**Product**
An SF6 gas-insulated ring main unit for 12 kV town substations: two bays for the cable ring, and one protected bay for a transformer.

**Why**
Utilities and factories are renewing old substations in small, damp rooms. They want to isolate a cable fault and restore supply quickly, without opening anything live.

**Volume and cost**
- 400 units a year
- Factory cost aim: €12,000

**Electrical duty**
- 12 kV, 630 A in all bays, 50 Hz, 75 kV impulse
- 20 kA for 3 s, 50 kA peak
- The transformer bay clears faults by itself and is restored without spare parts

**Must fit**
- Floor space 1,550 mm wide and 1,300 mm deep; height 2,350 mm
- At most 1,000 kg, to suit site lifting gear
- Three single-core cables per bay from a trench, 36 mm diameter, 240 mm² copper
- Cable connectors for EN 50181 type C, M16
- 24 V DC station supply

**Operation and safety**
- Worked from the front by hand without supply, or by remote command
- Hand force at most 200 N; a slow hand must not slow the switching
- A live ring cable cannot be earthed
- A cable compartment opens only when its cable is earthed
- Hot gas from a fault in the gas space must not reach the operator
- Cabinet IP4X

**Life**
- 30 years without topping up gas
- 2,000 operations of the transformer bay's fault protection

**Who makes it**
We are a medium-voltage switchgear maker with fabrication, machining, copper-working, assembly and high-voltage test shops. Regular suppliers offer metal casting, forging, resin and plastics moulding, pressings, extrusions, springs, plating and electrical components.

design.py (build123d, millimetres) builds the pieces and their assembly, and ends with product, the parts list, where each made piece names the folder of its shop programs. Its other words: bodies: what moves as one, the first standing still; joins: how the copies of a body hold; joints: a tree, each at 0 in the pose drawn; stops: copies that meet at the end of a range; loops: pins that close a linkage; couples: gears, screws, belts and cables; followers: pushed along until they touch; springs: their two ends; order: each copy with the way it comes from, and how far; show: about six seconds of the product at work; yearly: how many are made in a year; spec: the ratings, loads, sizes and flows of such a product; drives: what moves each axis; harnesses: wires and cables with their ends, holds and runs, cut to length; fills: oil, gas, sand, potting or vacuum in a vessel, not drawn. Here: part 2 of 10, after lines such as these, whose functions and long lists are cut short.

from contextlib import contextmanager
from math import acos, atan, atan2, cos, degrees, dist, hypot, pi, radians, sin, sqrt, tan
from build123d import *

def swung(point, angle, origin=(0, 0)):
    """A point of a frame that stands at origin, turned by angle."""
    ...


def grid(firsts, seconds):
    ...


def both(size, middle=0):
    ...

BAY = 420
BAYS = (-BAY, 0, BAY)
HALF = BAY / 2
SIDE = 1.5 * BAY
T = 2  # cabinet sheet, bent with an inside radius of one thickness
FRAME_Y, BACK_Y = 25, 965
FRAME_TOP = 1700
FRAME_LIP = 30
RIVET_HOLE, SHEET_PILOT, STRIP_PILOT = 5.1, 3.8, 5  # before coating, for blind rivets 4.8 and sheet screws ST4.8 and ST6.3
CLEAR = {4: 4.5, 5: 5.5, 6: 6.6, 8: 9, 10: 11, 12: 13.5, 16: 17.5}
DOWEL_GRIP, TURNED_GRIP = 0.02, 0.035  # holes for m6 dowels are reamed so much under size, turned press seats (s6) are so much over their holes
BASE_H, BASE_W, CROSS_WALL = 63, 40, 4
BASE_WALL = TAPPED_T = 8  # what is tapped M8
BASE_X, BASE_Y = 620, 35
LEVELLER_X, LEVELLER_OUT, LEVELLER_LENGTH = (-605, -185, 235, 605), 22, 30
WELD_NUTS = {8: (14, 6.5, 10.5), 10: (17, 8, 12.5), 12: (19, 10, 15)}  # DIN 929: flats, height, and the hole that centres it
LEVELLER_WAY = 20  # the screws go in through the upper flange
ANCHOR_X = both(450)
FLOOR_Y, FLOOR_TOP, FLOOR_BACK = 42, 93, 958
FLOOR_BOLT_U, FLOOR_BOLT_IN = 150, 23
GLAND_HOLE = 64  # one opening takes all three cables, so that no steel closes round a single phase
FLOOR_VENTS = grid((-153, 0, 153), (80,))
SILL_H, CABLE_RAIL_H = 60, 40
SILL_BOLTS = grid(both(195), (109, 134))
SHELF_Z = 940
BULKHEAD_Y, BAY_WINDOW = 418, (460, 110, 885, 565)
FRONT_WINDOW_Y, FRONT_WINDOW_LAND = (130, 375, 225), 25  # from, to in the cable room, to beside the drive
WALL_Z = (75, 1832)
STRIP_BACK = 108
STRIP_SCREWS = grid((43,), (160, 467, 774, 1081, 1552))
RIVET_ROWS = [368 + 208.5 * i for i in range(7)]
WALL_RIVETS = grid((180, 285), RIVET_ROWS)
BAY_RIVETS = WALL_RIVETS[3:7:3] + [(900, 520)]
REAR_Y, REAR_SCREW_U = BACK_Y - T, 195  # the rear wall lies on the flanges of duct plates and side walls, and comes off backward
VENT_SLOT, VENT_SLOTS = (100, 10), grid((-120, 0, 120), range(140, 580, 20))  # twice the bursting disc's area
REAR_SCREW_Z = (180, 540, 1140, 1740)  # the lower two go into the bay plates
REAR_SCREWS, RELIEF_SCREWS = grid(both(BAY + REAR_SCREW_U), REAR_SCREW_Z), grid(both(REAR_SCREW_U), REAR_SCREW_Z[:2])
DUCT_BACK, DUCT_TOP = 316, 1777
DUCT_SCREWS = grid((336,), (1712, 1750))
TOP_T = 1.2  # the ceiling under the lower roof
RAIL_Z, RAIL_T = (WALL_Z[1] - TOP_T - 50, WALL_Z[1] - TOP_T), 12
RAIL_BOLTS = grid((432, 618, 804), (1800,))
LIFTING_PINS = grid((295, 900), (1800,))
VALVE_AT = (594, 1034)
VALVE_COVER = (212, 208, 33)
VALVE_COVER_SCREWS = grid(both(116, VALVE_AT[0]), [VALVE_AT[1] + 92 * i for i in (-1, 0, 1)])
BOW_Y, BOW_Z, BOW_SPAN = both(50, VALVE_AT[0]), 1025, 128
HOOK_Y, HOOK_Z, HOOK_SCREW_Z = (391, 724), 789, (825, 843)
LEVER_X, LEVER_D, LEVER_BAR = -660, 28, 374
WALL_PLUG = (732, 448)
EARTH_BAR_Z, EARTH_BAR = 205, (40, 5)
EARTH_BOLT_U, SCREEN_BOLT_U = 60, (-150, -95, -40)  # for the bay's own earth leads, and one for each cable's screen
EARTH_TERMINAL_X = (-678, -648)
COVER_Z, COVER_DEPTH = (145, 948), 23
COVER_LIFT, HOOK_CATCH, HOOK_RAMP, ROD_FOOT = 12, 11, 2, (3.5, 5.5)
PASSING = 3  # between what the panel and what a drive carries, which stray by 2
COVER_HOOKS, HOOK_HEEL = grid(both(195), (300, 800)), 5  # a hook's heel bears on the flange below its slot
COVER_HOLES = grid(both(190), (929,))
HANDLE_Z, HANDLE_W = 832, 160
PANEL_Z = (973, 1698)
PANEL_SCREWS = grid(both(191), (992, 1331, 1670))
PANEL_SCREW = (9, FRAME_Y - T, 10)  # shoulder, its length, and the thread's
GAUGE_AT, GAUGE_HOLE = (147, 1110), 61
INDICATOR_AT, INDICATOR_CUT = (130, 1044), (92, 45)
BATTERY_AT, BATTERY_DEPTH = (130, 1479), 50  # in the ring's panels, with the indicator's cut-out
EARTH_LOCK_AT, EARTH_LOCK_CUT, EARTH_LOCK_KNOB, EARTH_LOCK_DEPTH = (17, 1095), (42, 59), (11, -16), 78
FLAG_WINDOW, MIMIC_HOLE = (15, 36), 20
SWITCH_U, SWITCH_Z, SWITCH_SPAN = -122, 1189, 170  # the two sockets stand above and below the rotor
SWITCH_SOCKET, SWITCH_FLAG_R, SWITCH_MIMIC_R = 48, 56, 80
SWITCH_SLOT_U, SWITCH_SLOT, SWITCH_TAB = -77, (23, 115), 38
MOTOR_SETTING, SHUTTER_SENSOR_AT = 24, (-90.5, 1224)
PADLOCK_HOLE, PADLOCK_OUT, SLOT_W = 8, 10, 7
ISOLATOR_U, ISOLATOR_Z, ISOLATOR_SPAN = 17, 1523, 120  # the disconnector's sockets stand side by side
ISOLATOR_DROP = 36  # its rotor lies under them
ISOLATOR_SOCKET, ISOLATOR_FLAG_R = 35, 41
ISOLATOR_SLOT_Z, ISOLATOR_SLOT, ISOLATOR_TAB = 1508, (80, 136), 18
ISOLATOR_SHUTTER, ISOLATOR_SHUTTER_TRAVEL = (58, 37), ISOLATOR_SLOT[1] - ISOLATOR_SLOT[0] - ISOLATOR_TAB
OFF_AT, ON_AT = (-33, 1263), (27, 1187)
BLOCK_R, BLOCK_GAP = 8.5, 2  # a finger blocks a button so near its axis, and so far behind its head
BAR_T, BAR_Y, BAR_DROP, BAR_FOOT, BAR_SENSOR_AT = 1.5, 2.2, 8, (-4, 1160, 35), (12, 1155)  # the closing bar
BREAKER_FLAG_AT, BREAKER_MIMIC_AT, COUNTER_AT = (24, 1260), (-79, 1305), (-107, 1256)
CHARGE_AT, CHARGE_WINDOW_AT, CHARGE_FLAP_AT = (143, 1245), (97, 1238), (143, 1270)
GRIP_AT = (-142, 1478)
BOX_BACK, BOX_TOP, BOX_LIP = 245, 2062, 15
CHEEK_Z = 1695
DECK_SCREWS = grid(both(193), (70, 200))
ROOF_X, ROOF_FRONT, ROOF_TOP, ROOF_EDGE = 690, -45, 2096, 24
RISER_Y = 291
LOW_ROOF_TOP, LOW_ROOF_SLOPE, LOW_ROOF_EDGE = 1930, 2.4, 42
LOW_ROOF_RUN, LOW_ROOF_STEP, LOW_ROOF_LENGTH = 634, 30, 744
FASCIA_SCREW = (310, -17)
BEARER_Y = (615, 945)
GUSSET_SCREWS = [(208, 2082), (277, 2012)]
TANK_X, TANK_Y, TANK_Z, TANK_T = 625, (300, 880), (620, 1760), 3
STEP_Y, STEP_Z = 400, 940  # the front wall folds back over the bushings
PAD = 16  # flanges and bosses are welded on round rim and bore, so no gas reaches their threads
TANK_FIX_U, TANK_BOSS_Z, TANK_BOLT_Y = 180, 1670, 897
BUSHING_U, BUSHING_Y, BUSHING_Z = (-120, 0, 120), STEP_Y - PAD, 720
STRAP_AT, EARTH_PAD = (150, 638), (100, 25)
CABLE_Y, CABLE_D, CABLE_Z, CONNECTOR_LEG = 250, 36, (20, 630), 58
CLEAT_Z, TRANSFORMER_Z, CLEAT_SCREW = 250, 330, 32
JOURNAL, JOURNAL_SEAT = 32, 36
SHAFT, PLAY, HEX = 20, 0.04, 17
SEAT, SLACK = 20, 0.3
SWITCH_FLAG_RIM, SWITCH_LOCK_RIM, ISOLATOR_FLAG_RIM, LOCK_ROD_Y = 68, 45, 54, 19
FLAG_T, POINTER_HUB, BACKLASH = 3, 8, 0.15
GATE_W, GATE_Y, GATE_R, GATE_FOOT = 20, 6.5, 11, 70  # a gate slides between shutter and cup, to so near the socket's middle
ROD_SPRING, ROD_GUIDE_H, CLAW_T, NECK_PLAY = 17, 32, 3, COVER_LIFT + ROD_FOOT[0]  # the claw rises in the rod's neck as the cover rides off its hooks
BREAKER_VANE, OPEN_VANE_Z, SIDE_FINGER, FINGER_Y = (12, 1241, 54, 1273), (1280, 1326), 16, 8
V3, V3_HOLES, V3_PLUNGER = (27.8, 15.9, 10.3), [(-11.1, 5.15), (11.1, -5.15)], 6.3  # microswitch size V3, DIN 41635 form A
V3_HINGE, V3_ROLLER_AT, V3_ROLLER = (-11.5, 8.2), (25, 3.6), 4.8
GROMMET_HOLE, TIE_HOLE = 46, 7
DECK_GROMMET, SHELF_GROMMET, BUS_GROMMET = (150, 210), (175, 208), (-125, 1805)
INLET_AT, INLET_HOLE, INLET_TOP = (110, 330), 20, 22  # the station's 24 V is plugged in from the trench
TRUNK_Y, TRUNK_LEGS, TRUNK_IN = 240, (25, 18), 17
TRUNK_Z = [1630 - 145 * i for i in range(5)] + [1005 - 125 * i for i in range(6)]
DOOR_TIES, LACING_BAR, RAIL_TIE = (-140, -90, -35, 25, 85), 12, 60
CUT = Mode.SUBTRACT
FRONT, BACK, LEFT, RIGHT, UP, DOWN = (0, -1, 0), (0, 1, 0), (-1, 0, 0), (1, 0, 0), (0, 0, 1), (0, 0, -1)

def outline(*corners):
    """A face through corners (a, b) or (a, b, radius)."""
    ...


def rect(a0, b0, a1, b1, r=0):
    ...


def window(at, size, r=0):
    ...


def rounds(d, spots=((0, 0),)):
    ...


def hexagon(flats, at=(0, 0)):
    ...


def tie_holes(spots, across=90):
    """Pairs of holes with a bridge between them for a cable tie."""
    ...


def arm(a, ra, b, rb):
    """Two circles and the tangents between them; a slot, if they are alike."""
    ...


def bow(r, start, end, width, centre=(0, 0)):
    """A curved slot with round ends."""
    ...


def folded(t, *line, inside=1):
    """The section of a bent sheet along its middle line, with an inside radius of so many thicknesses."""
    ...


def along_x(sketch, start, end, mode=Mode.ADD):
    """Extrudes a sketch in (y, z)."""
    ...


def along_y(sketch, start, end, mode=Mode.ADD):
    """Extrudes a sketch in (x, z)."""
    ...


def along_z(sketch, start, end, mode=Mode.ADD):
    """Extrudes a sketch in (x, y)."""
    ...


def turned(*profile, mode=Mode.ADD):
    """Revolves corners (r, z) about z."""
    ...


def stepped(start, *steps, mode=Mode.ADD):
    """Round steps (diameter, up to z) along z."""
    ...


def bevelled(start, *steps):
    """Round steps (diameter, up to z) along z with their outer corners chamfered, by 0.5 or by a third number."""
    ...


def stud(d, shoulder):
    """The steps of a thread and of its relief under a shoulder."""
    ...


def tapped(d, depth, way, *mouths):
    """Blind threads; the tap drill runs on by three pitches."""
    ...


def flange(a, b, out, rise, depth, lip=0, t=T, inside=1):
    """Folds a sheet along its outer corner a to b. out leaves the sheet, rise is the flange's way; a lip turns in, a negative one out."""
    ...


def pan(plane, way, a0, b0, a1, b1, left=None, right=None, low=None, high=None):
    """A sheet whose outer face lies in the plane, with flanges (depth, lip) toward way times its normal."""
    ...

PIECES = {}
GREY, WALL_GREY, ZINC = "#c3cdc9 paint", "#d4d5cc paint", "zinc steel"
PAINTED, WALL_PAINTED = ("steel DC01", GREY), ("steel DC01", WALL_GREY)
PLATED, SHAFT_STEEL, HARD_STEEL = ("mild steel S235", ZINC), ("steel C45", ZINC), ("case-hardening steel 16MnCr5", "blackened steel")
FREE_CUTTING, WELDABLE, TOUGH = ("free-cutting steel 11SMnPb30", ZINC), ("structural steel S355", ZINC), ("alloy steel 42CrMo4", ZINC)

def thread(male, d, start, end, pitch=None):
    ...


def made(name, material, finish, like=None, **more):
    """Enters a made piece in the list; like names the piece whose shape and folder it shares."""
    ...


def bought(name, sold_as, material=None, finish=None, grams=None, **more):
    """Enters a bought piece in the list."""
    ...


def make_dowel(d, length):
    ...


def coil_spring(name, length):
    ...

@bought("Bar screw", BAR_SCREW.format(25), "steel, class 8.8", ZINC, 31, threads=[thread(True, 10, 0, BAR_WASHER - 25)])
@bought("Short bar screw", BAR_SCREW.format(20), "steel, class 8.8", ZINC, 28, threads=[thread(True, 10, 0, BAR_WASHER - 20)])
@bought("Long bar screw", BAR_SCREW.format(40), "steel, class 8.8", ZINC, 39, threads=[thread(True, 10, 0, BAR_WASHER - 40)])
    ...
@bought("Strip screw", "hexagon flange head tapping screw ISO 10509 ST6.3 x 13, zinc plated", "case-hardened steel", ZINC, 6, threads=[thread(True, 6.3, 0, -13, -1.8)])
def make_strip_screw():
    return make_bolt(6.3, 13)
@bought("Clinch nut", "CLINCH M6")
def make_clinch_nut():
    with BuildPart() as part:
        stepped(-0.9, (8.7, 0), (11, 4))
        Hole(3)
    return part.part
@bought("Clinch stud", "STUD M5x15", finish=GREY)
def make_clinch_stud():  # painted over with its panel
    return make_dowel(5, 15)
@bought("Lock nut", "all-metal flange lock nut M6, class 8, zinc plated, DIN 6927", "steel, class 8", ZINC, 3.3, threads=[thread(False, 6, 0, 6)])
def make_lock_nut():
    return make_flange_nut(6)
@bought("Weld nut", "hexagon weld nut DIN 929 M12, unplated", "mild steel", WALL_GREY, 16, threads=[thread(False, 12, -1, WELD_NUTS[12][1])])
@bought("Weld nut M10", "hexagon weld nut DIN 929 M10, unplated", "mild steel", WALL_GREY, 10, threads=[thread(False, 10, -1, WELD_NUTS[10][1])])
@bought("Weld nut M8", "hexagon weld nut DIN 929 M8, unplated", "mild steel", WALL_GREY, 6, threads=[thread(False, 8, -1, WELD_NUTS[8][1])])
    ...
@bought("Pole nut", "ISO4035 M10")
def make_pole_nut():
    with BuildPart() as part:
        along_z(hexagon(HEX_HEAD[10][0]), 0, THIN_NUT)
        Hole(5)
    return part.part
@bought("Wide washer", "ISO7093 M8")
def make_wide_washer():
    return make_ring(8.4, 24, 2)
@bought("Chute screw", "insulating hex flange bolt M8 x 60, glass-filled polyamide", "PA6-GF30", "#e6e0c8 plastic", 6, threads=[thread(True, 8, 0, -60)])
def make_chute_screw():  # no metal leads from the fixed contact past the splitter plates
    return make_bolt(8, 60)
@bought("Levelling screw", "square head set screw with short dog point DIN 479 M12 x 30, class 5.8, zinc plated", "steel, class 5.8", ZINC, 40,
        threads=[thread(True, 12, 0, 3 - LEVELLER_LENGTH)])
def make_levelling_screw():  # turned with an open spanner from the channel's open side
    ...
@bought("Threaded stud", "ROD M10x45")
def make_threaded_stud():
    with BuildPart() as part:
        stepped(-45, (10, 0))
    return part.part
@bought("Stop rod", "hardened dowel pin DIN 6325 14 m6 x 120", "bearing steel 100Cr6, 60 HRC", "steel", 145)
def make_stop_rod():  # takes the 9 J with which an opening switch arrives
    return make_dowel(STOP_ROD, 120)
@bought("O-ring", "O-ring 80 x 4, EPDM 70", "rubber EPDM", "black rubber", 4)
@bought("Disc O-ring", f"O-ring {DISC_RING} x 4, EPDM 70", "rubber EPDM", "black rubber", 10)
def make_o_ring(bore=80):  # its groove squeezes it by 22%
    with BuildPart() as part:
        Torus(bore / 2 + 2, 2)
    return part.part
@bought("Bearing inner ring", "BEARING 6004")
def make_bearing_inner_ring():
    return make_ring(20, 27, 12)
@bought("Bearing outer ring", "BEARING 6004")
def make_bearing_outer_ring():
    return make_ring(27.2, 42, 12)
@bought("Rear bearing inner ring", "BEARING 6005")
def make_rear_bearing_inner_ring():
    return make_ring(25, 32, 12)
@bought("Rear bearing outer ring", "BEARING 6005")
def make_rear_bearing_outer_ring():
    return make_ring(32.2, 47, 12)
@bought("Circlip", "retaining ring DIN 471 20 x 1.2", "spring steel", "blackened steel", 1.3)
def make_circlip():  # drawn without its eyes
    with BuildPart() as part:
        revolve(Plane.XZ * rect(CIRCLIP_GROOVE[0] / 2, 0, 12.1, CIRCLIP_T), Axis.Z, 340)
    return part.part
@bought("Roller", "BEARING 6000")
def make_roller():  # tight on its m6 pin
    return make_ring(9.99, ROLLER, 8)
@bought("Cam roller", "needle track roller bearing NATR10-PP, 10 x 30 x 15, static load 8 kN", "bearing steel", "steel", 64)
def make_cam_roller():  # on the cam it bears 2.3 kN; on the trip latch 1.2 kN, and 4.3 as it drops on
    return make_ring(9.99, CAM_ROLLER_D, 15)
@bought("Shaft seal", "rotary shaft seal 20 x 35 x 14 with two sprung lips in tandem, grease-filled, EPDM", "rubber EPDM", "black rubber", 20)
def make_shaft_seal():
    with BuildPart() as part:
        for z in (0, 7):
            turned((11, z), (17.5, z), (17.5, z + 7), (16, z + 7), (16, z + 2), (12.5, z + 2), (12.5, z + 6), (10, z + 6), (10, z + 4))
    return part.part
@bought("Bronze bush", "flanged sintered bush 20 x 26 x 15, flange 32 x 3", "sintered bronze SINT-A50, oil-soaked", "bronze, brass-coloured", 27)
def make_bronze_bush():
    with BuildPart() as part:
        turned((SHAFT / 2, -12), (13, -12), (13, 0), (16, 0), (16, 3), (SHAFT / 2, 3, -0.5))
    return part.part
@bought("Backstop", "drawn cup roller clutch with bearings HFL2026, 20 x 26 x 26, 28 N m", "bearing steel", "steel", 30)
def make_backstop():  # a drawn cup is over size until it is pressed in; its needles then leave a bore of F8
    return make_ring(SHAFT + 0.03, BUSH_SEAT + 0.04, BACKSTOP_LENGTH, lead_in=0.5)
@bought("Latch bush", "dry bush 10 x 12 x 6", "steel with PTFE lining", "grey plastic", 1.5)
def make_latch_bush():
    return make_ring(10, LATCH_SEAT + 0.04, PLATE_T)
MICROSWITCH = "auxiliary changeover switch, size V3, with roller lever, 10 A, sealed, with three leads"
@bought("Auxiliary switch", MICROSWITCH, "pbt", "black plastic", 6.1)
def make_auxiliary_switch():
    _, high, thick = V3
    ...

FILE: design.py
@bought("Auxiliary switch lever", MICROSWITCH, "stainless steel 304", "stainless steel", 0.84)
def make_auxiliary_switch_lever():  # about its hinge
    tip = V3_ROLLER_AT[0]
    with BuildPart() as part:
        along_z(rounds(1.4), *both(V3[2] / 2 - 1.1))
        along_z(rect(0, 0.4, tip, 0.9), *both(2.2))
        for side in (-1, 1):
            along_z(rect(tip - 1.5, 0.4, tip + 1.5, 4.5), side * 1.6, side * 2.2)
        along_z(rounds(V3_ROLLER, [V3_ROLLER_AT]), *both(1.6))
        along_y(rounds(3, [(V3_PLUNGER - V3_HINGE[0], 0)]), -3.4, 0.4)
    return part.part


@bought("Rotor bush", "flanged dry bush 32 x 36 x 10, flange 44 x 2", "steel with PTFE lining", "grey plastic", 24)
def make_rotor_bush():
    with BuildPart() as part:
        stepped(-8, (36, 0), (44, 2))
        Hole(JOURNAL / 2)
    return part.part


def cable_way(width):
    return arm((BUSHING_U[0], CABLE_Y), width / 2, (BUSHING_U[-1], CABLE_Y), width / 2)


@bought("Gland plate", "snap-in rubber gland plate for three cables of 36, sheet 2", "rubber EPDM", "black rubber", 150)
def make_gland_plate():
    with BuildPart() as part:
        for width, start, end in ((GLAND_HOLE + 4, -T - 2, -T), (GLAND_HOLE, -T, 0), (GLAND_HOLE + 8, 0, 3)):
            along_z(cable_way(width), start, end)
        along_z(rounds(CABLE_D, grid(BUSHING_U, (CABLE_Y,))), -T - 2, 3, CUT)
    return part.part


SENSOR_THREAD, SENSOR_LENGTH, SENSOR_Y = (8, 1), 30, 2 * T + 0.5


@bought("Shutter sensor", "inductive proximity switch M8 x 1, flush, range 1.5, 24 V two-wire, normally open, 0.3 A, with two leads", "stainless steel and PBT", "stainless steel", 12,
        threads=[thread(True, SENSOR_THREAD[0], 0, SENSOR_LENGTH - 5, SENSOR_THREAD[1])])
def make_shutter_sensor():
    return make_dowel(SENSOR_THREAD[0], SENSOR_LENGTH)


@bought("Grommet", "rubber grommet 36 for hole 46, sheet 2", "rubber EPDM", "black rubber", 11)
def make_grommet():
    with BuildPart() as part:
        stepped(-T - 2, (50, -T), (GROMMET_HOLE, 0), (54, 3))
        Hole(CABLE_D / 2)
    return part.part


@bought("Control inlet", "DC power inlet 24 V, two poles 20 A, IP67, snap-in for hole 20, screw terminals", "PA66", "black plastic", 18)
def make_control_inlet():
    with BuildPart() as part:
        stepped(-22, (INLET_HOLE - 1, -T - 3), (INLET_HOLE + 1, -T), (INLET_HOLE, 0), (27, 4), (22, INLET_TOP))
        along_z(rounds(16), -22, -8, CUT)
    return part.part


# ---------------------------------------------------------------- base and bay frames
def channel(wall):
    """Open toward the first axis, with the web's back on the origin."""
    return outline((0, 0), (BASE_W, 0), (BASE_W, wall), (wall, wall), (wall, BASE_H - wall), (BASE_W, BASE_H - wall), (BASE_W, BASE_H), (0, BASE_H))


@made("Base channel", "mild steel S235", WALL_GREY)
def make_base_channel():
    levellers = grid([-x for x in LEVELLER_X], (LEVELLER_OUT,))
    with BuildPart() as part:
        along_x(channel(BASE_WALL), -BASE_X, BASE_X)
        along_z(rounds(8, [(x + u, BASE_W - FLOOR_BOLT_IN) for x in BAYS for u in both(FLOOR_BOLT_U)]) + rounds(LEVELLER_WAY, levellers), BASE_H - BASE_WALL, BASE_H, CUT)
        along_z(rounds(WELD_NUTS[12][2], levellers) + rounds(14, grid(ANCHOR_X, (LEVELLER_OUT,))), 0, BASE_WALL, CUT)
    return part.part


@made("Cross channel", "mild steel S235", WALL_GREY)
def make_cross_channel():
    with BuildPart() as part:
        along_y(channel(CROSS_WALL), *both((BACK_Y - BASE_Y) / 2 - BASE_W))
    return part.part


FLOOR_BOLTS = grid(both(FLOOR_BOLT_U), (BASE_Y + FLOOR_BOLT_IN, BACK_Y - FLOOR_BOLT_IN))


@made("Floor pan", *WALL_PAINTED)
def make_floor_pan():
    with BuildPart() as part:
        pan(Plane.XY.offset(BASE_H), 1, T - HALF, FLOOR_Y, HALF - T, FLOOR_BACK, *[(FLOOR_TOP - BASE_H,)] * 4)
        along_z(rounds(CLEAR[8], FLOOR_BOLTS) + [cable_way(GLAND_HOLE)], BASE_H, BASE_H + T, CUT)
        along_y(rounds(10, FLOOR_VENTS), FLOOR_Y, FLOOR_Y + T, CUT)
    return part.part


@made("Entry floor pan", *WALL_PAINTED)
def make_entry_floor_pan():  # with a hole for the control inlet
    plain = make_floor_pan()
    with BuildPart() as part:
        add(plain)
        along_z(rounds(INLET_HOLE, [INLET_AT]), BASE_H, BASE_H + T, CUT)
    return part.part


@bought("Vent mesh", "self-adhesive disc 20 of woven stainless mesh, openings 0.8, wire 0.3", "stainless steel 304", "stainless steel", 0.5)
def make_vent_mesh():  # drawn without its openings; keeps a 1 mm wire out
    return make_dowel(20, 0.6)


@made("Right duct plate", *WALL_PAINTED)
def make_right_duct_plate(rear=REAR_Y):  # a side of the middle bay, whose rear half is the relief duct
    front, top, back, seat, inward = FRAME_Y + 2 * T, FRAME_TOP - 2 * T, TANK_Y[0] - 2 * T, TANK_Z[0] - 2 * T, (-1, 0, 0)
    ear = TANK_BOSS_Z - 25
    with BuildPart() as part:
        along_x(outline((FLOOR_Y, BASE_H), (rear - 2 * T, BASE_H), (rear - 2 * T, seat), (STEP_Y - T, seat), (STEP_Y - T, STEP_Z - T), (back, STEP_Z - T),
                        (back, ear - T), (back - PAD, ear - T), (back - PAD, top), (front, top), (front, FLOOR_TOP), (FLOOR_Y, FLOOR_TOP)), HALF - T, HALF)
        flange((HALF, FRAME_Y, FLOOR_TOP), (HALF, FRAME_Y, top), (0, -1, 0), inward, FRAME_LIP)
        flange((HALF, 35, FRAME_TOP), (HALF, BOX_BACK, FRAME_TOP), (0, 0, 1), inward, FRAME_LIP)
        flange((HALF, STEP_Y + 5, TANK_Z[0]), (HALF, TANK_BOLT_Y + 20, TANK_Z[0]), (0, 0, 1), inward, 45)  # the tank's seat
        flange((HALF, TANK_Y[0] - PAD, ear), (HALF, TANK_Y[0] - PAD, top), (0, 1, 0), inward, 45)
        flange((HALF, rear, FLOOR_TOP + T), (HALF, rear, seat), (0, 1, 0), inward, FRAME_LIP)
        along_y(rounds(SHEET_PILOT, RELIEF_SCREWS), rear - T, rear, CUT)
        along_x(rounds(RIVET_HOLE, sorted({*WALL_RIVETS, *BAY_RIVETS})) + rounds(STRIP_PILOT, STRIP_SCREWS) + rounds(CLEAR[5], grid(HOOK_Y[:1], HOOK_SCREW_Z))
                + [window((BULKHEAD_Y - EARTH_BAR[1] / 2, EARTH_BAR_Z), (7, 42))], HALF - T, HALF, CUT)
        along_y(rounds(8.7, PANEL_SCREWS) + rounds(CLEAR[8], SILL_BOLTS) + [rect(u - 1.7, z + HOOK_HEEL - 0.2, u + 1.7, z + 14.2) for u, z in COVER_HOOKS], FRAME_Y, FRAME_Y + T, CUT)
        along_y(rounds(CLEAR[10], [(TANK_FIX_U, TANK_BOSS_Z)]), back - PAD, TANK_Y[0], CUT)
        along_z(rounds(CLEAR[8], [(TANK_FIX_U, TANK_BOLT_Y)]), seat, TANK_Z[0], CUT)
        along_z(rounds(SHEET_PILOT, DECK_SCREWS), top, FRAME_TOP, CUT)
    return part.part


def other_hand(piece, plane=Plane.YZ):
    with BuildPart() as part:
        add(piece)
        mirror(about=plane, mode=Mode.REPLACE)
    return part.part


@made("Left duct plate", *WALL_PAINTED)
def make_left_duct_plate():
    return other_hand(make_right_duct_plate())


@made("Right bay plate", *WALL_PAINTED)
def make_right_bay_plate():  # an open frame that lies against a closed wall, and ends inside the side wall's flange
    plain, (start, cable_room, drive_room) = make_right_duct_plate(REAR_Y - T), FRONT_WINDOW_Y
    windows = [rect(start, low + FRONT_WINDOW_LAND, cable_room if high < SHELF_Z else drive_room, high - FRONT_WINDOW_LAND, 20)
               for low, high in zip(RIVET_ROWS, RIVET_ROWS[1:]) if not low < SHELF_Z < high]
    with BuildPart() as part:
        add(plain)
        along_x([rect(*BAY_WINDOW, 30), *windows], HALF - T, HALF, CUT)
    return part.part


@made("Left bay plate", *WALL_PAINTED)
def make_left_bay_plate():
    return other_hand(make_right_bay_plate())


EARTH_NUTS = {8: (EARTH_BOLT_U,), 10: (*SCREEN_BOLT_U, STRAP_AT[0])}  # welded behind the earth bar, so that its bolts are worked from the front alone


@made("Bulkhead", *WALL_PAINTED)
def make_bulkhead():  # between cable room and relief duct
    with BuildPart() as part:
        along_y(rect(3 * T - HALF, BASE_H + T, HALF - 3 * T, TANK_Z[0] - 2 * T), 0, T)
        along_y(rect(46 - HALF, FLOOR_TOP, HALF - 46, TANK_Z[0] - 0.5), 0, T)
        for side in (-1, 1):
            flange((side * (HALF - T), 0, FLOOR_TOP + T), (side * (HALF - T), 0, TANK_Z[0] - 2 * T), (side, 0, 0), (0, 1, 0), 25)
        for d, places in EARTH_NUTS.items():
            along_y(rounds(WELD_NUTS[d][2], grid(places, (EARTH_BAR_Z,))), 0, T, CUT)
    return part.part


@made("Shelf", *WALL_PAINTED)
def make_shelf():  # between cable room and drive
    with BuildPart() as part:
        pan(Plane.XY, 1, T - HALF, FRAME_Y + T, HALF - T, TANK_Y[0] - 2 * T, left=(20,), right=(20,), low=(PANEL_Z[0] + 1 - SHELF_Z,))
        along_z(rounds(GROMMET_HOLE, [SHELF_GROMMET]) + [rect(HALF - T - TRUNK_LEGS[0] - 1, TRUNK_Y - 1, HALF, TRUNK_Y + TRUNK_LEGS[1] + 1)], 0, 20, CUT)
    return part.part


@made("Wiring rail", *WALL_PAINTED)
def make_wiring_rail():  # the bay's loom is tied to it
    with BuildPart() as part:
        along_z(folded(T, (-TRUNK_LEGS[0], T / 2), (-T / 2, T / 2), (-T / 2, TRUNK_LEGS[1])), TRUNK_Z[-1] - 12, TRUNK_Z[0] + 12)
        along_y([window((u - TRUNK_IN, z), (wide, 10), 2) for u, wide in ((6, 6), (-9, 12)) for z in TRUNK_Z], 0, T, CUT)
    return part.part


@made("Sill", "mild steel S235", WALL_GREY)
def make_sill():
    with BuildPart() as part:
        along_x(rect(0, FLOOR_TOP, TAPPED_T, FLOOR_TOP + SILL_H), *both(HALF - 2 * T))
        along_y(rounds(8, SILL_BOLTS), 0, TAPPED_T, CUT)
    return part.part


@made("Cable rail", "mild steel S235", WALL_GREY)
def make_cable_rail():
    with BuildPart() as part:
        along_y(window((0, 0), (BAY - 2 * T, CABLE_RAIL_H)), 0, TAPPED_T)
        along_y(rounds(8, [(u + side, 0) for u in BUSHING_U for side in both(CLEAT_SCREW)]) + tie_holes([(u + RAIL_TIE, 0) for u in BUSHING_U]), 0, TAPPED_T, CUT)
    return part.part


@made("Cover hook", "mild steel S235", WALL_GREY)
def make_cover_hook():  # its ramp draws the cover in as it drops; its seat and the cover's slot stay bare, and earth the cover
    nose = 14 + HOOK_CATCH
    with BuildPart() as part:
        along_x(outline((0, 0), (0, HOOK_HEEL), (6, HOOK_HEEL), (6, 14), (-4.5, 14), (-4.5, nose), (-7.5, nose + HOOK_RAMP, 2), (-13, nose + HOOK_RAMP, 2), (-13, 6, 3), (-3, 0)), -1.5, 1.5)
    return part.part


@made("Main earth bar", "copper ETP", "tin")
def make_main_earth_bar():
    with BuildPart() as part:
        along_y(rect(-692, -EARTH_BAR[0] / 2, 600, EARTH_BAR[0] / 2), -EARTH_BAR[1], 0)
        along_y(rounds(CLEAR[10], grid(EARTH_TERMINAL_X, (0,)) + [(x + u, 0) for x in BAYS for u in EARTH_NUTS[10]]), -EARTH_BAR[1], 0, CUT)
        along_y(rounds(CLEAR[8], [(x + EARTH_BOLT_U, 0) for x in BAYS]), -EARTH_BAR[1], 0, CUT)
    return part.part


@made("Earth strap", "copper ETP", "tin")
def make_earth_strap():  # from the tank to the main earth bar
    low, high = BULKHEAD_Y - EARTH_BAR[1] - 2.5, STEP_Y - PAD - 2.5
    with BuildPart() as part:
        along_x(folded(5, (low, EARTH_BAR_Z - 20), (low, 520), (high, 570), (high, STRAP_AT[1] + 14)), -20, 20)
        along_y(rounds(CLEAR[10], [(0, EARTH_BAR_Z), (0, STRAP_AT[1])]), STEP_Y - PAD - 5, BULKHEAD_Y, CUT)
    return part.part


# ---------------------------------------------------------------- walls and roof
@made("Right wall", *WALL_PAINTED)
def make_right_wall():
    back = REAR_Y - 2 * T
    with BuildPart() as part:
        along_x(outline((STRIP_BACK + 1, WALL_Z[0]), (back, WALL_Z[0]), (back, WALL_Z[1]), (BOX_BACK + T, WALL_Z[1]), (BOX_BACK + T, DUCT_TOP),
                        (DUCT_BACK, DUCT_TOP), (DUCT_BACK, CHEEK_Z - 1), (STRIP_BACK + 1, CHEEK_Z - 1)), 0, T)
        flange((T, REAR_Y, WALL_Z[0]), (T, REAR_Y, RAIL_Z[1]), (0, 1, 0), (-1, 0, 0), FRAME_LIP)
        along_x(rounds(RIVET_HOLE, WALL_RIVETS) + rounds(CLEAR[8], RAIL_BOLTS) + rounds(CLEAR[16], LIFTING_PINS) + rounds(CLEAR[5], DUCT_SCREWS), 0, T, CUT)
        for d, levels in ((CLEAR[5], REAR_SCREW_Z[:2]), (SHEET_PILOT, REAR_SCREW_Z[2:])):
            along_y(rounds(d, grid((REAR_SCREW_U - HALF,), levels)), back, REAR_Y, CUT)
    return part.part


@made("Left wall", *WALL_PAINTED)
def make_left_wall():
    plain = other_hand(make_right_wall())
    with BuildPart() as part:
        add(plain)
        along_x(rounds(SHEET_PILOT, VALVE_COVER_SCREWS + grid(HOOK_Y, HOOK_SCREW_Z)) + rounds(120, [VALVE_AT]) + rounds(20, [WALL_PLUG])
                + [window((BULKHEAD_Y - EARTH_BAR[1] / 2, EARTH_BAR_Z), (15, 50))], -T, 0, CUT)
    return part.part


@made("Corner strip", *WALL_PAINTED)
def make_corner_strip():
    with BuildPart() as part:
        along_x(rect(FRAME_Y, WALL_Z[0], STRIP_BACK, CHEEK_Z - 1), -T / 2, T / 2)
        along_x(rounds(CLEAR[6], STRIP_SCREWS), -T, T, CUT)
    return part.part


@made("Rear wall", *WALL_PAINTED)
def make_rear_wall():  # folds stiffen its free edges; its slots vent the relief duct away from the operator
    half, fold, (low, high) = SIDE - T, SIDE - FRAME_LIP, (WALL_Z[0], RAIL_Z[1])
    with BuildPart() as part:
        along_y(rect(-half, low + 2 * T, half, high - 2 * T), 0, T)
        flange((-fold, T, high), (fold, T, high), UP, FRONT, FRAME_LIP)
        flange((-fold, 0, low), (fold, 0, low), DOWN, BACK, BOX_LIP)
        along_y(rounds(CLEAR[5], REAR_SCREWS + RELIEF_SCREWS), 0, T, CUT)
        along_y([window(at, VENT_SLOT) for at in VENT_SLOTS], 0, T, CUT)
    return part.part


@made("Duct cover", "galvanised steel DX51D", ZINC)
def make_duct_cover():
    with BuildPart() as part:
        along_x(rect(BOX_BACK + 1, FRAME_TOP - 3, 350, RAIL_Z[0] - 1), -T / 2, T / 2)
        along_x(rounds(SHEET_PILOT, DUCT_SCREWS), -T, T, CUT)
    return part.part


BEARER_SCREWS = grid(both(SIDE - RAIL_T / 2), [y - 17 for y in BEARER_Y])
TOP_SCREWS = grid(both(SIDE - RAIL_T / 2), (350,))


@made("Top rail", *PLATED)
def make_top_rail():
    with BuildPart() as part:
        along_x(rect(260, RAIL_Z[0], 955, RAIL_Z[1]), *both(RAIL_T / 2))
        along_x(rounds(8, RAIL_BOLTS) + rounds(16, LIFTING_PINS), -RAIL_T, RAIL_T, CUT)
        tapped(6, 16, DOWN, *[(0, y, RAIL_Z[1]) for x, y in BEARER_SCREWS + TOP_SCREWS if x > 0])
    return part.part


PIECES["Top rail"]["threads"] = [thread(False, 16, (-RAIL_T / 2, *at), (RAIL_T / 2, *at)) for at in LIFTING_PINS]


@made("Lifting pin", *SHAFT_STEEL, threads=[thread(True, 16, -2.5, -20)])
def make_lifting_pin():  # the thread in the rail bears more than its neck
    with BuildPart() as part:
        bevelled(-20, *stud(16, 0), (30, 6), (16, 18), (24, 24))
        along_z([rect(side * 9.5, -15, side * 15, 15) for side in (-1, 1)], 18, 24, CUT)  # spanner flats
    return part.part


@made("Top plate", "galvanised steel DX51D", ZINC)
def make_top_plate():
    with BuildPart() as part:
        along_x(folded(TOP_T, (BOX_BACK + T + TOP_T / 2, 20), (BOX_BACK + T + TOP_T / 2, TOP_T / 2), (BACK_Y, TOP_T / 2)), -SIDE, SIDE)
        along_z(rounds(CLEAR[6], BEARER_SCREWS + TOP_SCREWS), 0, TOP_T, CUT)
    return part.part


def on_low_roof(run, rise):
    """(y, z) of a point of the sloping roof."""
    return swung((run, rise), -LOW_ROOF_SLOPE, (RISER_Y + 0.1, LOW_ROOF_TOP))


@made("Middle bearer", *WALL_PAINTED)
def make_middle_bearer():
    foot, y, (_, z) = RAIL_Z[1] + TOP_T, BEARER_Y[0], on_low_roof(*FASCIA_SCREW)
    half = [(SIDE + 4, foot + 2 * T), (SIDE + 4, z - 40), (ROOF_X - 3 * T, z - 22), (ROOF_X - 3 * T, z + 11)]
    with BuildPart() as part:
        along_y(outline(*half, *[(-x, high) for x, high in half[::-1]]), y - T, y)
        flange((-SIDE - 4, y, foot), (SIDE + 4, y, foot), (0, 0, -1), (0, -1, 0), 30)
        for side in (-1, 1):
            flange((side * (ROOF_X - T), y, z - 22), (side * (ROOF_X - T), y, z + 11), (side, 0, 0), (0, -1, 0), 28)
        along_z(rounds(CLEAR[6], BEARER_SCREWS[0::2]), foot, foot + T, CUT)
        along_x(rounds(SHEET_PILOT, [on_low_roof(*FASCIA_SCREW)]), -ROOF_X, ROOF_X, CUT)
    return part.part


@made("Rear bearer", *WALL_PAINTED)
def make_rear_bearer():
    foot, y = RAIL_Z[1] + TOP_T, BEARER_Y[1]
    top = on_low_roof(y - RISER_Y + T, -LOW_ROOF_STEP - T)[1]
    with BuildPart() as part:
        along_x(folded(T, (y - 30, foot + T / 2), (y - T / 2, foot + T / 2), (y - T / 2, top)), *both(SIDE + 4))
        along_z(rounds(CLEAR[6], BEARER_SCREWS[1::2]), foot, foot + T, CUT)
    return part.part


@made("Lower roof", *WALL_PAINTED)
def make_lower_roof():
    step, tail, low = LOW_ROOF_RUN - T / 2, LOW_ROOF_LENGTH - T / 2, -LOW_ROOF_STEP
    with BuildPart() as part:
        along_x(folded(T, (0, -T / 2), (step, -T / 2), (step, low - T / 2), (tail, low - T / 2), (tail, low - ROOF_EDGE)), *both(ROOF_X - 2 * T))
        for x in both(ROOF_X):
            flange((x, 0, 0), (x, LOW_ROOF_RUN - 2 * T, 0), (x / ROOF_X, 0, 0), (0, 0, -1), LOW_ROOF_EDGE)
            flange((x, LOW_ROOF_RUN + T, low), (x, LOW_ROOF_LENGTH - 2 * T, low), (x / ROOF_X, 0, 0), (0, 0, -1), LOW_ROOF_EDGE + low)
        along_x(rounds(CLEAR[5], [FASCIA_SCREW]), -ROOF_X, ROOF_X, CUT)
    return part.part


@made("Roof riser", *WALL_PAINTED)
def make_roof_riser():
    with BuildPart() as part:
        along_y(rect(2 * T - ROOF_X, LOW_ROOF_TOP - LOW_ROOF_EDGE, ROOF_X - 2 * T, ROOF_TOP - 3 * T), RISER_Y - T, RISER_Y)
        for x in both(ROOF_X):
            flange((x, RISER_Y, LOW_ROOF_TOP + 1), (x, RISER_Y, ROOF_TOP - ROOF_EDGE - 1), (x / ROOF_X, 0, 0), (0, -1, 0), 25)
        along_x(rounds(SHEET_PILOT, GUSSET_SCREWS[1:]), -ROOF_X, ROOF_X, CUT)
    return part.part


@made("Upper roof", *WALL_PAINTED)
def make_upper_roof():
    with BuildPart() as part:
        pan(Plane.XY.offset(ROOF_TOP), -1, -ROOF_X, ROOF_FRONT, ROOF_X, RISER_Y + T, *[(ROOF_EDGE,)] * 4)
        along_x(rounds(SHEET_PILOT, GUSSET_SCREWS[:1]), -ROOF_X, ROOF_X, CUT)
    return part.part


@made("Roof spacer", *WALL_PAINTED)
def make_roof_spacer():
    high, middle = ROOF_TOP - T - BOX_TOP, (FRAME_Y + BOX_BACK) / 2
    with BuildPart() as part:
        along_y(folded(T, (-28, T / 2), (-T / 2, T / 2), (-T / 2, high - T / 2), (-20, high - T / 2)), *both(BOX_BACK - middle))
        along_z(rounds(SHEET_PILOT, [(u - HALF, y - middle) for u, y in DECK_SCREWS if u > 0]), 0, T, CUT)
    return part.part


@made("Roof gusset", *WALL_PAINTED)
def make_roof_gusset():
    with BuildPart() as part:
        along_x(outline((178, ROOF_TOP - T), (RISER_Y, ROOF_TOP - T), (RISER_Y, 1992), (266, 1992), (178, ROOF_TOP - ROOF_EDGE)), -T / 2, T / 2)
        along_x(rounds(CLEAR[5], GUSSET_SCREWS) + rounds(24, [(248, 2051)]), -T, T, CUT)
    return part.part


# ---------------------------------------------------------------- on the left wall
@made("Valve cover", *WALL_PAINTED)
def make_valve_cover():
    (y0, y1), (z0, z1), deep = both(VALVE_COVER[0] / 2, VALVE_AT[0]), both(VALVE_COVER[1] / 2, VALVE_AT[1]), VALVE_COVER[2]
    with BuildPart() as part:
        pan(Plane.YZ.offset(-deep), 1, y0, z0, y1, z1, left=(deep, -18), right=(deep, -18), low=(deep,), high=(deep, -18))
        along_x(rounds(CLEAR[5], VALVE_COVER_SCREWS) + rounds(CLEAR[4], grid(BOW_Y, both(BOW_SPAN / 2, BOW_Z))), -deep, 0, CUT)
    return part.part


@bought("Bow handle", "bow handle, 128 centres, M4", "zinc die-cast", "chrome", 70,
        threads=[thread(False, 4, (0, 0, z), (-7, 0, z)) for z in both(BOW_SPAN / 2)])
def make_bow_handle():
    r = 180
    spread = degrees(atan2(BOW_SPAN / 2, r - 12))
    with BuildPart() as part:
        along_y(bow(r, 180 - spread, 180 + spread, 5, (r - 21, 0)), -6, 6)
        along_x(rounds(11, grid((0,), both(BOW_SPAN / 2))), 0, -9)
        along_x(rounds(4, grid((0,), both(BOW_SPAN / 2))), 0, -7, CUT)
    return part.part


@made("Lever hook", *WALL_PAINTED)
def make_lever_hook():
    reach = LEVER_X + SIDE + T - LEVER_D / 2 - 1.5
    with BuildPart() as part:
        along_y(folded(T, (-T / 2, 65), (-T / 2, -T / 2), (reach, -T / 2), (reach, 30)), -35, 35)
        along_z(arm((LEVER_X + SIDE + T, 0), 8, (-60, 0), 8), -T, 31, CUT)
        along_x(rounds(CLEAR[5], [(0, z - HOOK_Z) for z in HOOK_SCREW_Z]), -T, 0, CUT)
    return part.part


LEVER_SHANK, LEVER_SOCKET = (-175, 165), (HEX + 0.3, 18)
LEVER_JOINT, LEVER_SPIGOT, DOG_Z, DOG_D = 98, (HEX + 0.4, 136), 115, 8
FREE_RUN = 90  # the head runs so far ahead of the hand; a spring past dead centre needs 66 degrees


@made("Lever shank", *SHAFT_STEEL)
def make_lever_shank():
    tail, (spigot, end) = LEVER_SHANK[0], LEVER_SPIGOT
    with BuildPart() as part:
        turned((0, tail), (10, tail, -1), (10, -64), (LEVER_D / 2, -60), (LEVER_D / 2, LEVER_JOINT, -0.5), (spigot / 2, LEVER_JOINT), (spigot / 2, end, -1), (0, end))
        along_y(rounds(12 - DOWEL_GRIP), -LEVER_D, LEVER_D, CUT)
        along_x(rounds(DOG_D - DOWEL_GRIP, [(0, DOG_Z)]), -LEVER_D, LEVER_D, CUT)
    return part.part


def dog_slot():
    return arm((0, DOG_Z), DOG_D / 2 + 0.1, (-LEVER_D / 2 - 2, DOG_Z), DOG_D / 2 + 0.1)


@made("Lever head", *SHAFT_STEEL)
def make_lever_head(turned_only=False):  # the dog pin only pushes it, so the hand can neither slow nor hold the blades
    start, nose = LEVER_JOINT + SLACK, LEVER_SHANK[1]
    with BuildPart() as part:
        turned(((HEX + 0.5) / 2, start), (LEVER_D / 2, start, -0.5), (LEVER_D / 2, nose, -1), ((HEX + 0.5) / 2, nose))
        if not turned_only:
            along_z(hexagon(LEVER_SOCKET[0]), nose - LEVER_SOCKET[1], nose, CUT)
            along_x(dog_slot(), 0, -LEVER_D, CUT)
            along_y(dog_slot(), 0, -LEVER_D, CUT)
    return part.part


@bought("Dog pin", "hardened dowel pin DIN 6325 8 m6 x 20", "bearing steel 100Cr6, 60 HRC", "blackened steel", 8)
def make_dog_pin():
    return make_dowel(DOG_D, 20)


LEVER_KNURL = (LEVER_BAR - LEVER_D + 2, LEVER_BAR - 4)  # where it sits in the shank


@made("Lever bar", *TOUGH, threads=[thread(True, 10, -2.5, -15), thread(True, 10, LEVER_BAR + 2.5, LEVER_BAR + 15)])
def make_lever_bar():
    with BuildPart() as part:
        bevelled(-15, *stud(10, 0), (12, LEVER_BAR), (7.6, LEVER_BAR + 2.5), (10, LEVER_BAR + 15, 1.2))
    return part.part


@bought("Ball knob", "ball knob DIN 319 C40, M10, black", "phenolic plastic", "polished black plastic", 44, threads=[thread(False, 10, 0, 18)])
def make_ball_knob():
    with BuildPart() as part:
        with Locations((0, 0, 17)):
            Sphere(20)
        split(bisect_by=Plane.XY)
        stepped(0, (10, 18), mode=CUT)
    return part.part


@made("Earth bar plate", *WALL_PAINTED)
def make_earth_bar_plate():
    with BuildPart() as part:
        along_x(window((0, 0), (42, 88), 4), -T, 0)
        along_x(window((0, 0), (7, 42)), -T, 0, CUT)
    return part.part


@bought("Wall plug", "domed push-in blanking plug for hole 20", "TPE", "white plastic", 2)
def make_wall_plug():
    with BuildPart() as part:
        turned((0, -T), (10.2, -T, -0.5), (10.2, 0), (13, 0), (13, 6, 5), (0, 6))
    return part.part


# ---------------------------------------------------------------- cable covers and operating panels
@made("Cable cover", *PAINTED)
def make_cable_cover():
    with BuildPart() as part:
        pan(Plane.XZ, -1, T - HALF, COVER_Z[0], HALF - T, COVER_Z[1], *[(COVER_DEPTH, 20)] * 2, *[(COVER_DEPTH,)] * 2)
        along_y([rect(u - 2, z - COVER_LIFT, u + 2, z + 14) for u, z in COVER_HOOKS], COVER_DEPTH - T, COVER_DEPTH, CUT)
        along_y(rounds(9, COVER_HOLES), 0, T, CUT)
    return part.part


@made("Cover handle", *PAINTED)
def make_cover_handle():
    with BuildPart() as part:
        along_x(folded(T, (-T / 2, -58), (-T / 2, 0), (-28, 0), (-44, -16), (-44, -36)), *both(HANDLE_W / 2))
    return part.part


def panel_blank():
    """What the three operating panels have in common."""
    pan(Plane.XZ, -1, 0.5 - HALF, PANEL_Z[0], HALF - 0.5, PANEL_Z[1], *[(FRAME_Y, 26)] * 2, low=(12,), high=(FRAME_Y - T,))
    along_y(rounds(CLEAR[6], PANEL_SCREWS), 0, FRAME_Y, CUT)
    along_y(rounds(PANEL_SCREW[0] + 0.6, PANEL_SCREWS) + rounds(GAUGE_HOLE, [GAUGE_AT]) + [window(INDICATOR_AT, INDICATOR_CUT)], 0, T, CUT)


SWITCH_SOCKETS = grid((SWITCH_U,), both(SWITCH_SPAN / 2, SWITCH_Z))
SWITCH_MIMICS = [(u + SWITCH_MIMIC_R, z) for u, z in SWITCH_SOCKETS]
ISOLATOR_SOCKETS = grid(both(ISOLATOR_SPAN / 2, ISOLATOR_U), (ISOLATOR_Z,))
BREAKER_MIMICS = [(ISOLATOR_U, ISOLATOR_Z - ISOLATOR_DROP), BREAKER_MIMIC_AT, CHARGE_WINDOW_AT]
SWITCH_GUIDE_STUDS = grid((-157, -66), both(55, SWITCH_Z))
ISOLATOR_GUIDE_STUDS = grid([ISOLATOR_U + u for u in (-135, 0, 135)], (1577,))


@made("Switch panel", *PAINTED)
def make_switch_panel():
    with BuildPart() as part:
        panel_blank()
        along_y(rounds(SWITCH_SOCKET, SWITCH_SOCKETS) + rounds(MIMIC_HOLE, SWITCH_MIMICS) + rounds(5, SWITCH_GUIDE_STUDS) + [window(EARTH_LOCK_AT, EARTH_LOCK_CUT), window(BATTERY_AT, INDICATOR_CUT)], 0, T, CUT)
        along_y([window((u - SWITCH_FLAG_R, z), FLAG_WINDOW) for u, z in SWITCH_SOCKETS], 0, T, CUT)
        along_y(rounds(2 * SWITCH_FLAG_RIM + 4, SWITCH_SOCKETS), FRAME_Y - T, FRAME_Y, CUT)  # its lip passes the flags
        along_y([rect(SWITCH_SLOT_U - SLOT_W / 2, SWITCH_Z + side * SWITCH_SLOT[0], SWITCH_SLOT_U + SLOT_W / 2, SWITCH_Z + side * SWITCH_SLOT[1]) for side in (-1, 1)], 0, T, CUT)
    return part.part

@made("Breaker panel", *PAINTED)
def make_breaker_panel():
    with BuildPart() as part:
        panel_blank()
        along_y(rounds(ISOLATOR_SOCKET, ISOLATOR_SOCKETS) + rounds(MIMIC_HOLE, [*BREAKER_MIMICS, COUNTER_AT]) + rounds(32, [OFF_AT, ON_AT, CHARGE_AT])
                + rounds(5, [CHARGE_FLAP_AT, *ISOLATOR_GUIDE_STUDS]) + rounds(CLEAR[6], [GRIP_AT]), 0, T, CUT)
        along_y([window((u, ISOLATOR_Z), FLAG_WINDOW) for u in both(ISOLATOR_SPAN / 2 - ISOLATOR_FLAG_R, ISOLATOR_U)] + [window(BREAKER_FLAG_AT, FLAG_WINDOW)], 0, T, CUT)
        along_y([rect(ISOLATOR_U + side * ISOLATOR_SLOT[0], ISOLATOR_SLOT_Z - SLOT_W / 2, ISOLATOR_U + side * ISOLATOR_SLOT[1], ISOLATOR_SLOT_Z + SLOT_W / 2) for side in (-1, 1)], 0, T, CUT)
    return part.part


def shutter(tab, blade):
    """Lies behind z = 0 and shuts along +x; its padlock tab stands out through the panel."""
    along_z(blade, -T, 0)
    flange((0, -T / 2, -T), (tab, -T / 2, -T), (0, -1, 0), (0, 0, 1), 22)
    along_y(rounds(PADLOCK_HOLE, [(tab / 2, T + PADLOCK_OUT)]), -T, T, CUT)


SWITCH_BLADE = (-20, 1.5 * T, SWITCH_TAB, 73)


@made("Switch shutter", "steel DC01", ZINC)
def make_switch_shutter():  # open, its window lies over the sensor; shut, it has left the sensor behind
    with BuildPart() as part:
        shutter(SWITCH_TAB, rect(*SWITCH_BLADE))
        along_z(window((8, SWITCH_SLOT_U - SHUTTER_SENSOR_AT[0]), (24, 12), 2), -T, 0, CUT)
    return part.part


@made("Earthing shutter", "steel DC01", ZINC)
def make_earthing_shutter():
    with BuildPart() as part:
        shutter(SWITCH_TAB, rect(*SWITCH_BLADE))
        mirror(about=Plane.YZ, mode=Mode.REPLACE)
    return part.part


@made("Left isolator shutter", "steel DC01", ZINC)
def make_left_isolator_shutter():  # it runs on its tab and its toe; as it opens, its ramp lifts the closing bar
    long, high = ISOLATOR_SHUTTER
    with BuildPart() as part:
        shutter(ISOLATOR_TAB, outline((0, 1.5 * T), (long - 5, 1.5 * T), (long - 5, -T / 2), (long, -T / 2), (long, high), (32, high, 10), (10, high - BAR_DROP), (0, high - BAR_DROP)))
    return part.part


@made("Right isolator shutter", "steel DC01", ZINC)
def make_right_isolator_shutter():
    return other_hand(make_left_isolator_shutter())


def padlock_lug(slot, tab):
    """Stands in a shutter's slot beside the tab, whose hole meets its own when the shutter is shut."""
    length = slot[1] - slot[0]
    with BuildPart() as part:
        along_y(outline((0.2, 0), (length - 0.2, 0), (length - 0.2, 20, 3), (0.2, 20, 3)), -T / 2, T / 2)
        along_y(rounds(PADLOCK_HOLE, [(length - tab / 2, T + PADLOCK_OUT)]), -T, T, CUT)
    return part.part


@made("Switch padlock lug", *PAINTED)
def make_switch_padlock_lug():
    return padlock_lug(SWITCH_SLOT, SWITCH_TAB)


@made("Isolator padlock lug", *PAINTED)
def make_isolator_padlock_lug():
    return padlock_lug(ISOLATOR_SLOT, ISOLATOR_TAB)


BAR_NOSE_U, BAR_NOSE_Z, BAR_STEM = ISOLATOR_SLOT[1] - ISOLATOR_SHUTTER_TRAVEL - 5, ISOLATOR_SLOT_Z + ISOLATOR_SHUTTER[1], 14
BAR_TOP, BAR_RING = BAR_NOSE_Z + BAR_DROP + BAR_STEM, 18


@made("Closing bar", "steel DC01", ZINC)
def make_closing_bar():  # hangs on the disconnector's two shutters; unless both are shut, its finger stands behind the head of the On button
    (left, foot, right), (u0, u1), (_, mimic) = BAR_FOOT, both(BAR_STEM / 2, ISOLATOR_U), BREAKER_MIMICS[0]
    eye, finger = grid((ISOLATOR_U,), (mimic, mimic + BAR_DROP)), 2 * ON_AT[0] - right
    with BuildPart() as part:
        for face in (outline((left, foot, 2), (right, foot, 2), (right, ON_AT[1] - BLOCK_R, 2), (finger, ON_AT[1] - BLOCK_R, 2), (finger, foot + 12), (left + BAR_STEM, foot + 12),
                             (left + BAR_STEM, 1335), (u1, 1355), (u1, BAR_TOP), (u0, BAR_TOP), (u0, 1360), (left, 1340)),
                     rect(ISOLATOR_U - BAR_NOSE_U - 4, BAR_TOP - BAR_STEM + 1, ISOLATOR_U + BAR_NOSE_U + 4, BAR_TOP), arm(eye[0], BAR_RING, eye[1], BAR_RING),
                     *[arm((u, BAR_NOSE_Z + 4), 4, (u, BAR_TOP - 5), 4) for u in both(BAR_NOSE_U, ISOLATOR_U)]):
            along_y(face, 0, BAR_T)
        along_y(arm(eye[0], MIMIC_HOLE / 2 + 1, eye[1], MIMIC_HOLE / 2 + 1), 0, BAR_T, CUT)
    return part.part


GUIDE_BOW = 0.3  # a guide's nuts bend it so far over its shutters, which it then presses with 30 N
GUIDE_Y = (T + GUIDE_BOW, T + GUIDE_BOW + 5)
SWITCH_GUIDE_Z = both(120, SWITCH_Z)
STIRRUP_U, STIRRUP_TOP, LEDGE = (90, 104), 1474, (38, 1205)  # of the branch gate; the ledge lies under the open breaker's flag


def gate_ways(spots, gap=1):
    return [rect(u - GATE_W / 2 - gap, z - GATE_FOOT, u + GATE_W / 2 + gap, z) for u, z in spots]


@made("Switch shutter guide", "acrylic", "clear")
def make_switch_shutter_guide():  # it also glazes the panel's four windows
    low, high = SWITCH_GUIDE_Z
    with BuildPart() as part:
        along_y(rect(-189, low, -28, high, 4), *GUIDE_Y)
        along_y(rect(SWITCH_SLOT_U - 73.2, low, SWITCH_SLOT_U + 1.2, high), T, 2 * T, CUT)
        along_y(rounds(SWITCH_SOCKET, SWITCH_SOCKETS) + rounds(CLEAR[5], SWITCH_GUIDE_STUDS) + rounds(SENSOR_THREAD[0], [SHUTTER_SENSOR_AT]), *GUIDE_Y, CUT)
        along_y(gate_ways(SWITCH_SOCKETS[:1]), *GUIDE_Y, CUT)
    return part.part


# Tracks (u, z, u, z) of the shutters, and of the closing bar's head and stem
TRACK_R = 5
ISOLATOR_TRACKS = [(ISOLATOR_U - 156, ISOLATOR_SLOT_Z - 1.2, ISOLATOR_U + 156, BAR_NOSE_Z + 0.2),
                   (ISOLATOR_U - BAR_NOSE_U - 7, BAR_NOSE_Z - 10, ISOLATOR_U + BAR_NOSE_U + 7, BAR_TOP + 2),
                   (ISOLATOR_U - BAR_RING - SLACK, 1460, ISOLATOR_U + BAR_RING + SLACK, ISOLATOR_Z)]


@made("Isolator shutter guide", "acrylic", "clear")
def make_isolator_shutter_guide():  # it also glazes the disconnector's three windows
    (u0, u1), (u, z) = both(144, ISOLATOR_U), ISOLATOR_SOCKETS[1]
    with BuildPart() as part:
        along_y(rect(u0, 1473, u1, 1586, 4), *GUIDE_Y)
        for track in ISOLATOR_TRACKS:
            along_y(rect(*track, TRACK_R), T, 2 * T, CUT)
        along_y(rounds(ISOLATOR_SOCKET, ISOLATOR_SOCKETS) + rounds(CLEAR[5], ISOLATOR_GUIDE_STUDS), *GUIDE_Y, CUT)
        for way in (*gate_ways(ISOLATOR_SOCKETS, PASSING), rect(u - GATE_R - SIDE_FINGER - PASSING, z - GATE_FOOT, u, z + 2 * PASSING),
                    rect(u, z - GATE_FOOT, STIRRUP_U[1] + 1, STIRRUP_TOP + COVER_LIFT)):
            along_y(way, *GUIDE_Y, CUT)
    return part.part


@made("Rod guide", *PAINTED)
def make_rod_guide():
    with BuildPart() as part:
        along_x(folded(T, (30, T / 2), (1.5 * T, T / 2), (1.5 * T, ROD_GUIDE_H - T / 2), (30, ROD_GUIDE_H - T / 2)), *both(GATE_R - PASSING))
        along_z(rounds(8.3, [(0, LOCK_ROD_Y)]), 0, ROD_GUIDE_H, CUT)
    return part.part


@made("Cover claw", "mild steel S235", GREY)
def make_cover_claw():  # draws the locking rod down by its neck, and lets go of it as the cover comes off
    low, high = ROD_FOOT[1], ROD_FOOT[1] + CLAW_T
    with BuildPart() as part:
        along_y(outline((4.5, 0), (20, 0), (20, high), (2.3, high), (2.3, low), (4.5, low)), -4, 4)
    return part.part


SHORT_ROD = SWITCH_Z - SWITCH_SPAN / 2 - SWITCH_LOCK_RIM - PASSING - COVER_Z[1]
LONG_ROD = ISOLATOR_Z - ISOLATOR_FLAG_RIM - PASSING - COVER_Z[1]


def locking_rod(length, socket):
    """Its spring lifts it with the cable cover, but only into the gap of the earthing flag, and keeps it there while the cover is off."""
    seat = socket[1] - GATE_FOOT - COVER_Z[1]
    with BuildPart() as part:
        bevelled(ROD_FOOT[0], (8, ROD_FOOT[1], 0.2), (4, ROD_FOOT[1] + CLAW_T + NECK_PLAY), (8, seat, 0), (7.04, seat + FLAG_T, 0), (6.8, length, 0.3))
    return part.part


@made("Short locking rod", *PLATED)
def make_short_locking_rod():
    return locking_rod(SHORT_ROD, SWITCH_SOCKETS[0])


@made("Long locking rod", *PLATED)
def make_long_locking_rod():
    return locking_rod(LONG_ROD, ISOLATOR_SOCKETS[1])


@made("Rod spring", "spring steel", "steel")
def make_rod_spring():  # 14 N under the hung cover, 8 N with the rod up
    return coil_spring("Rod spring", ROD_SPRING)
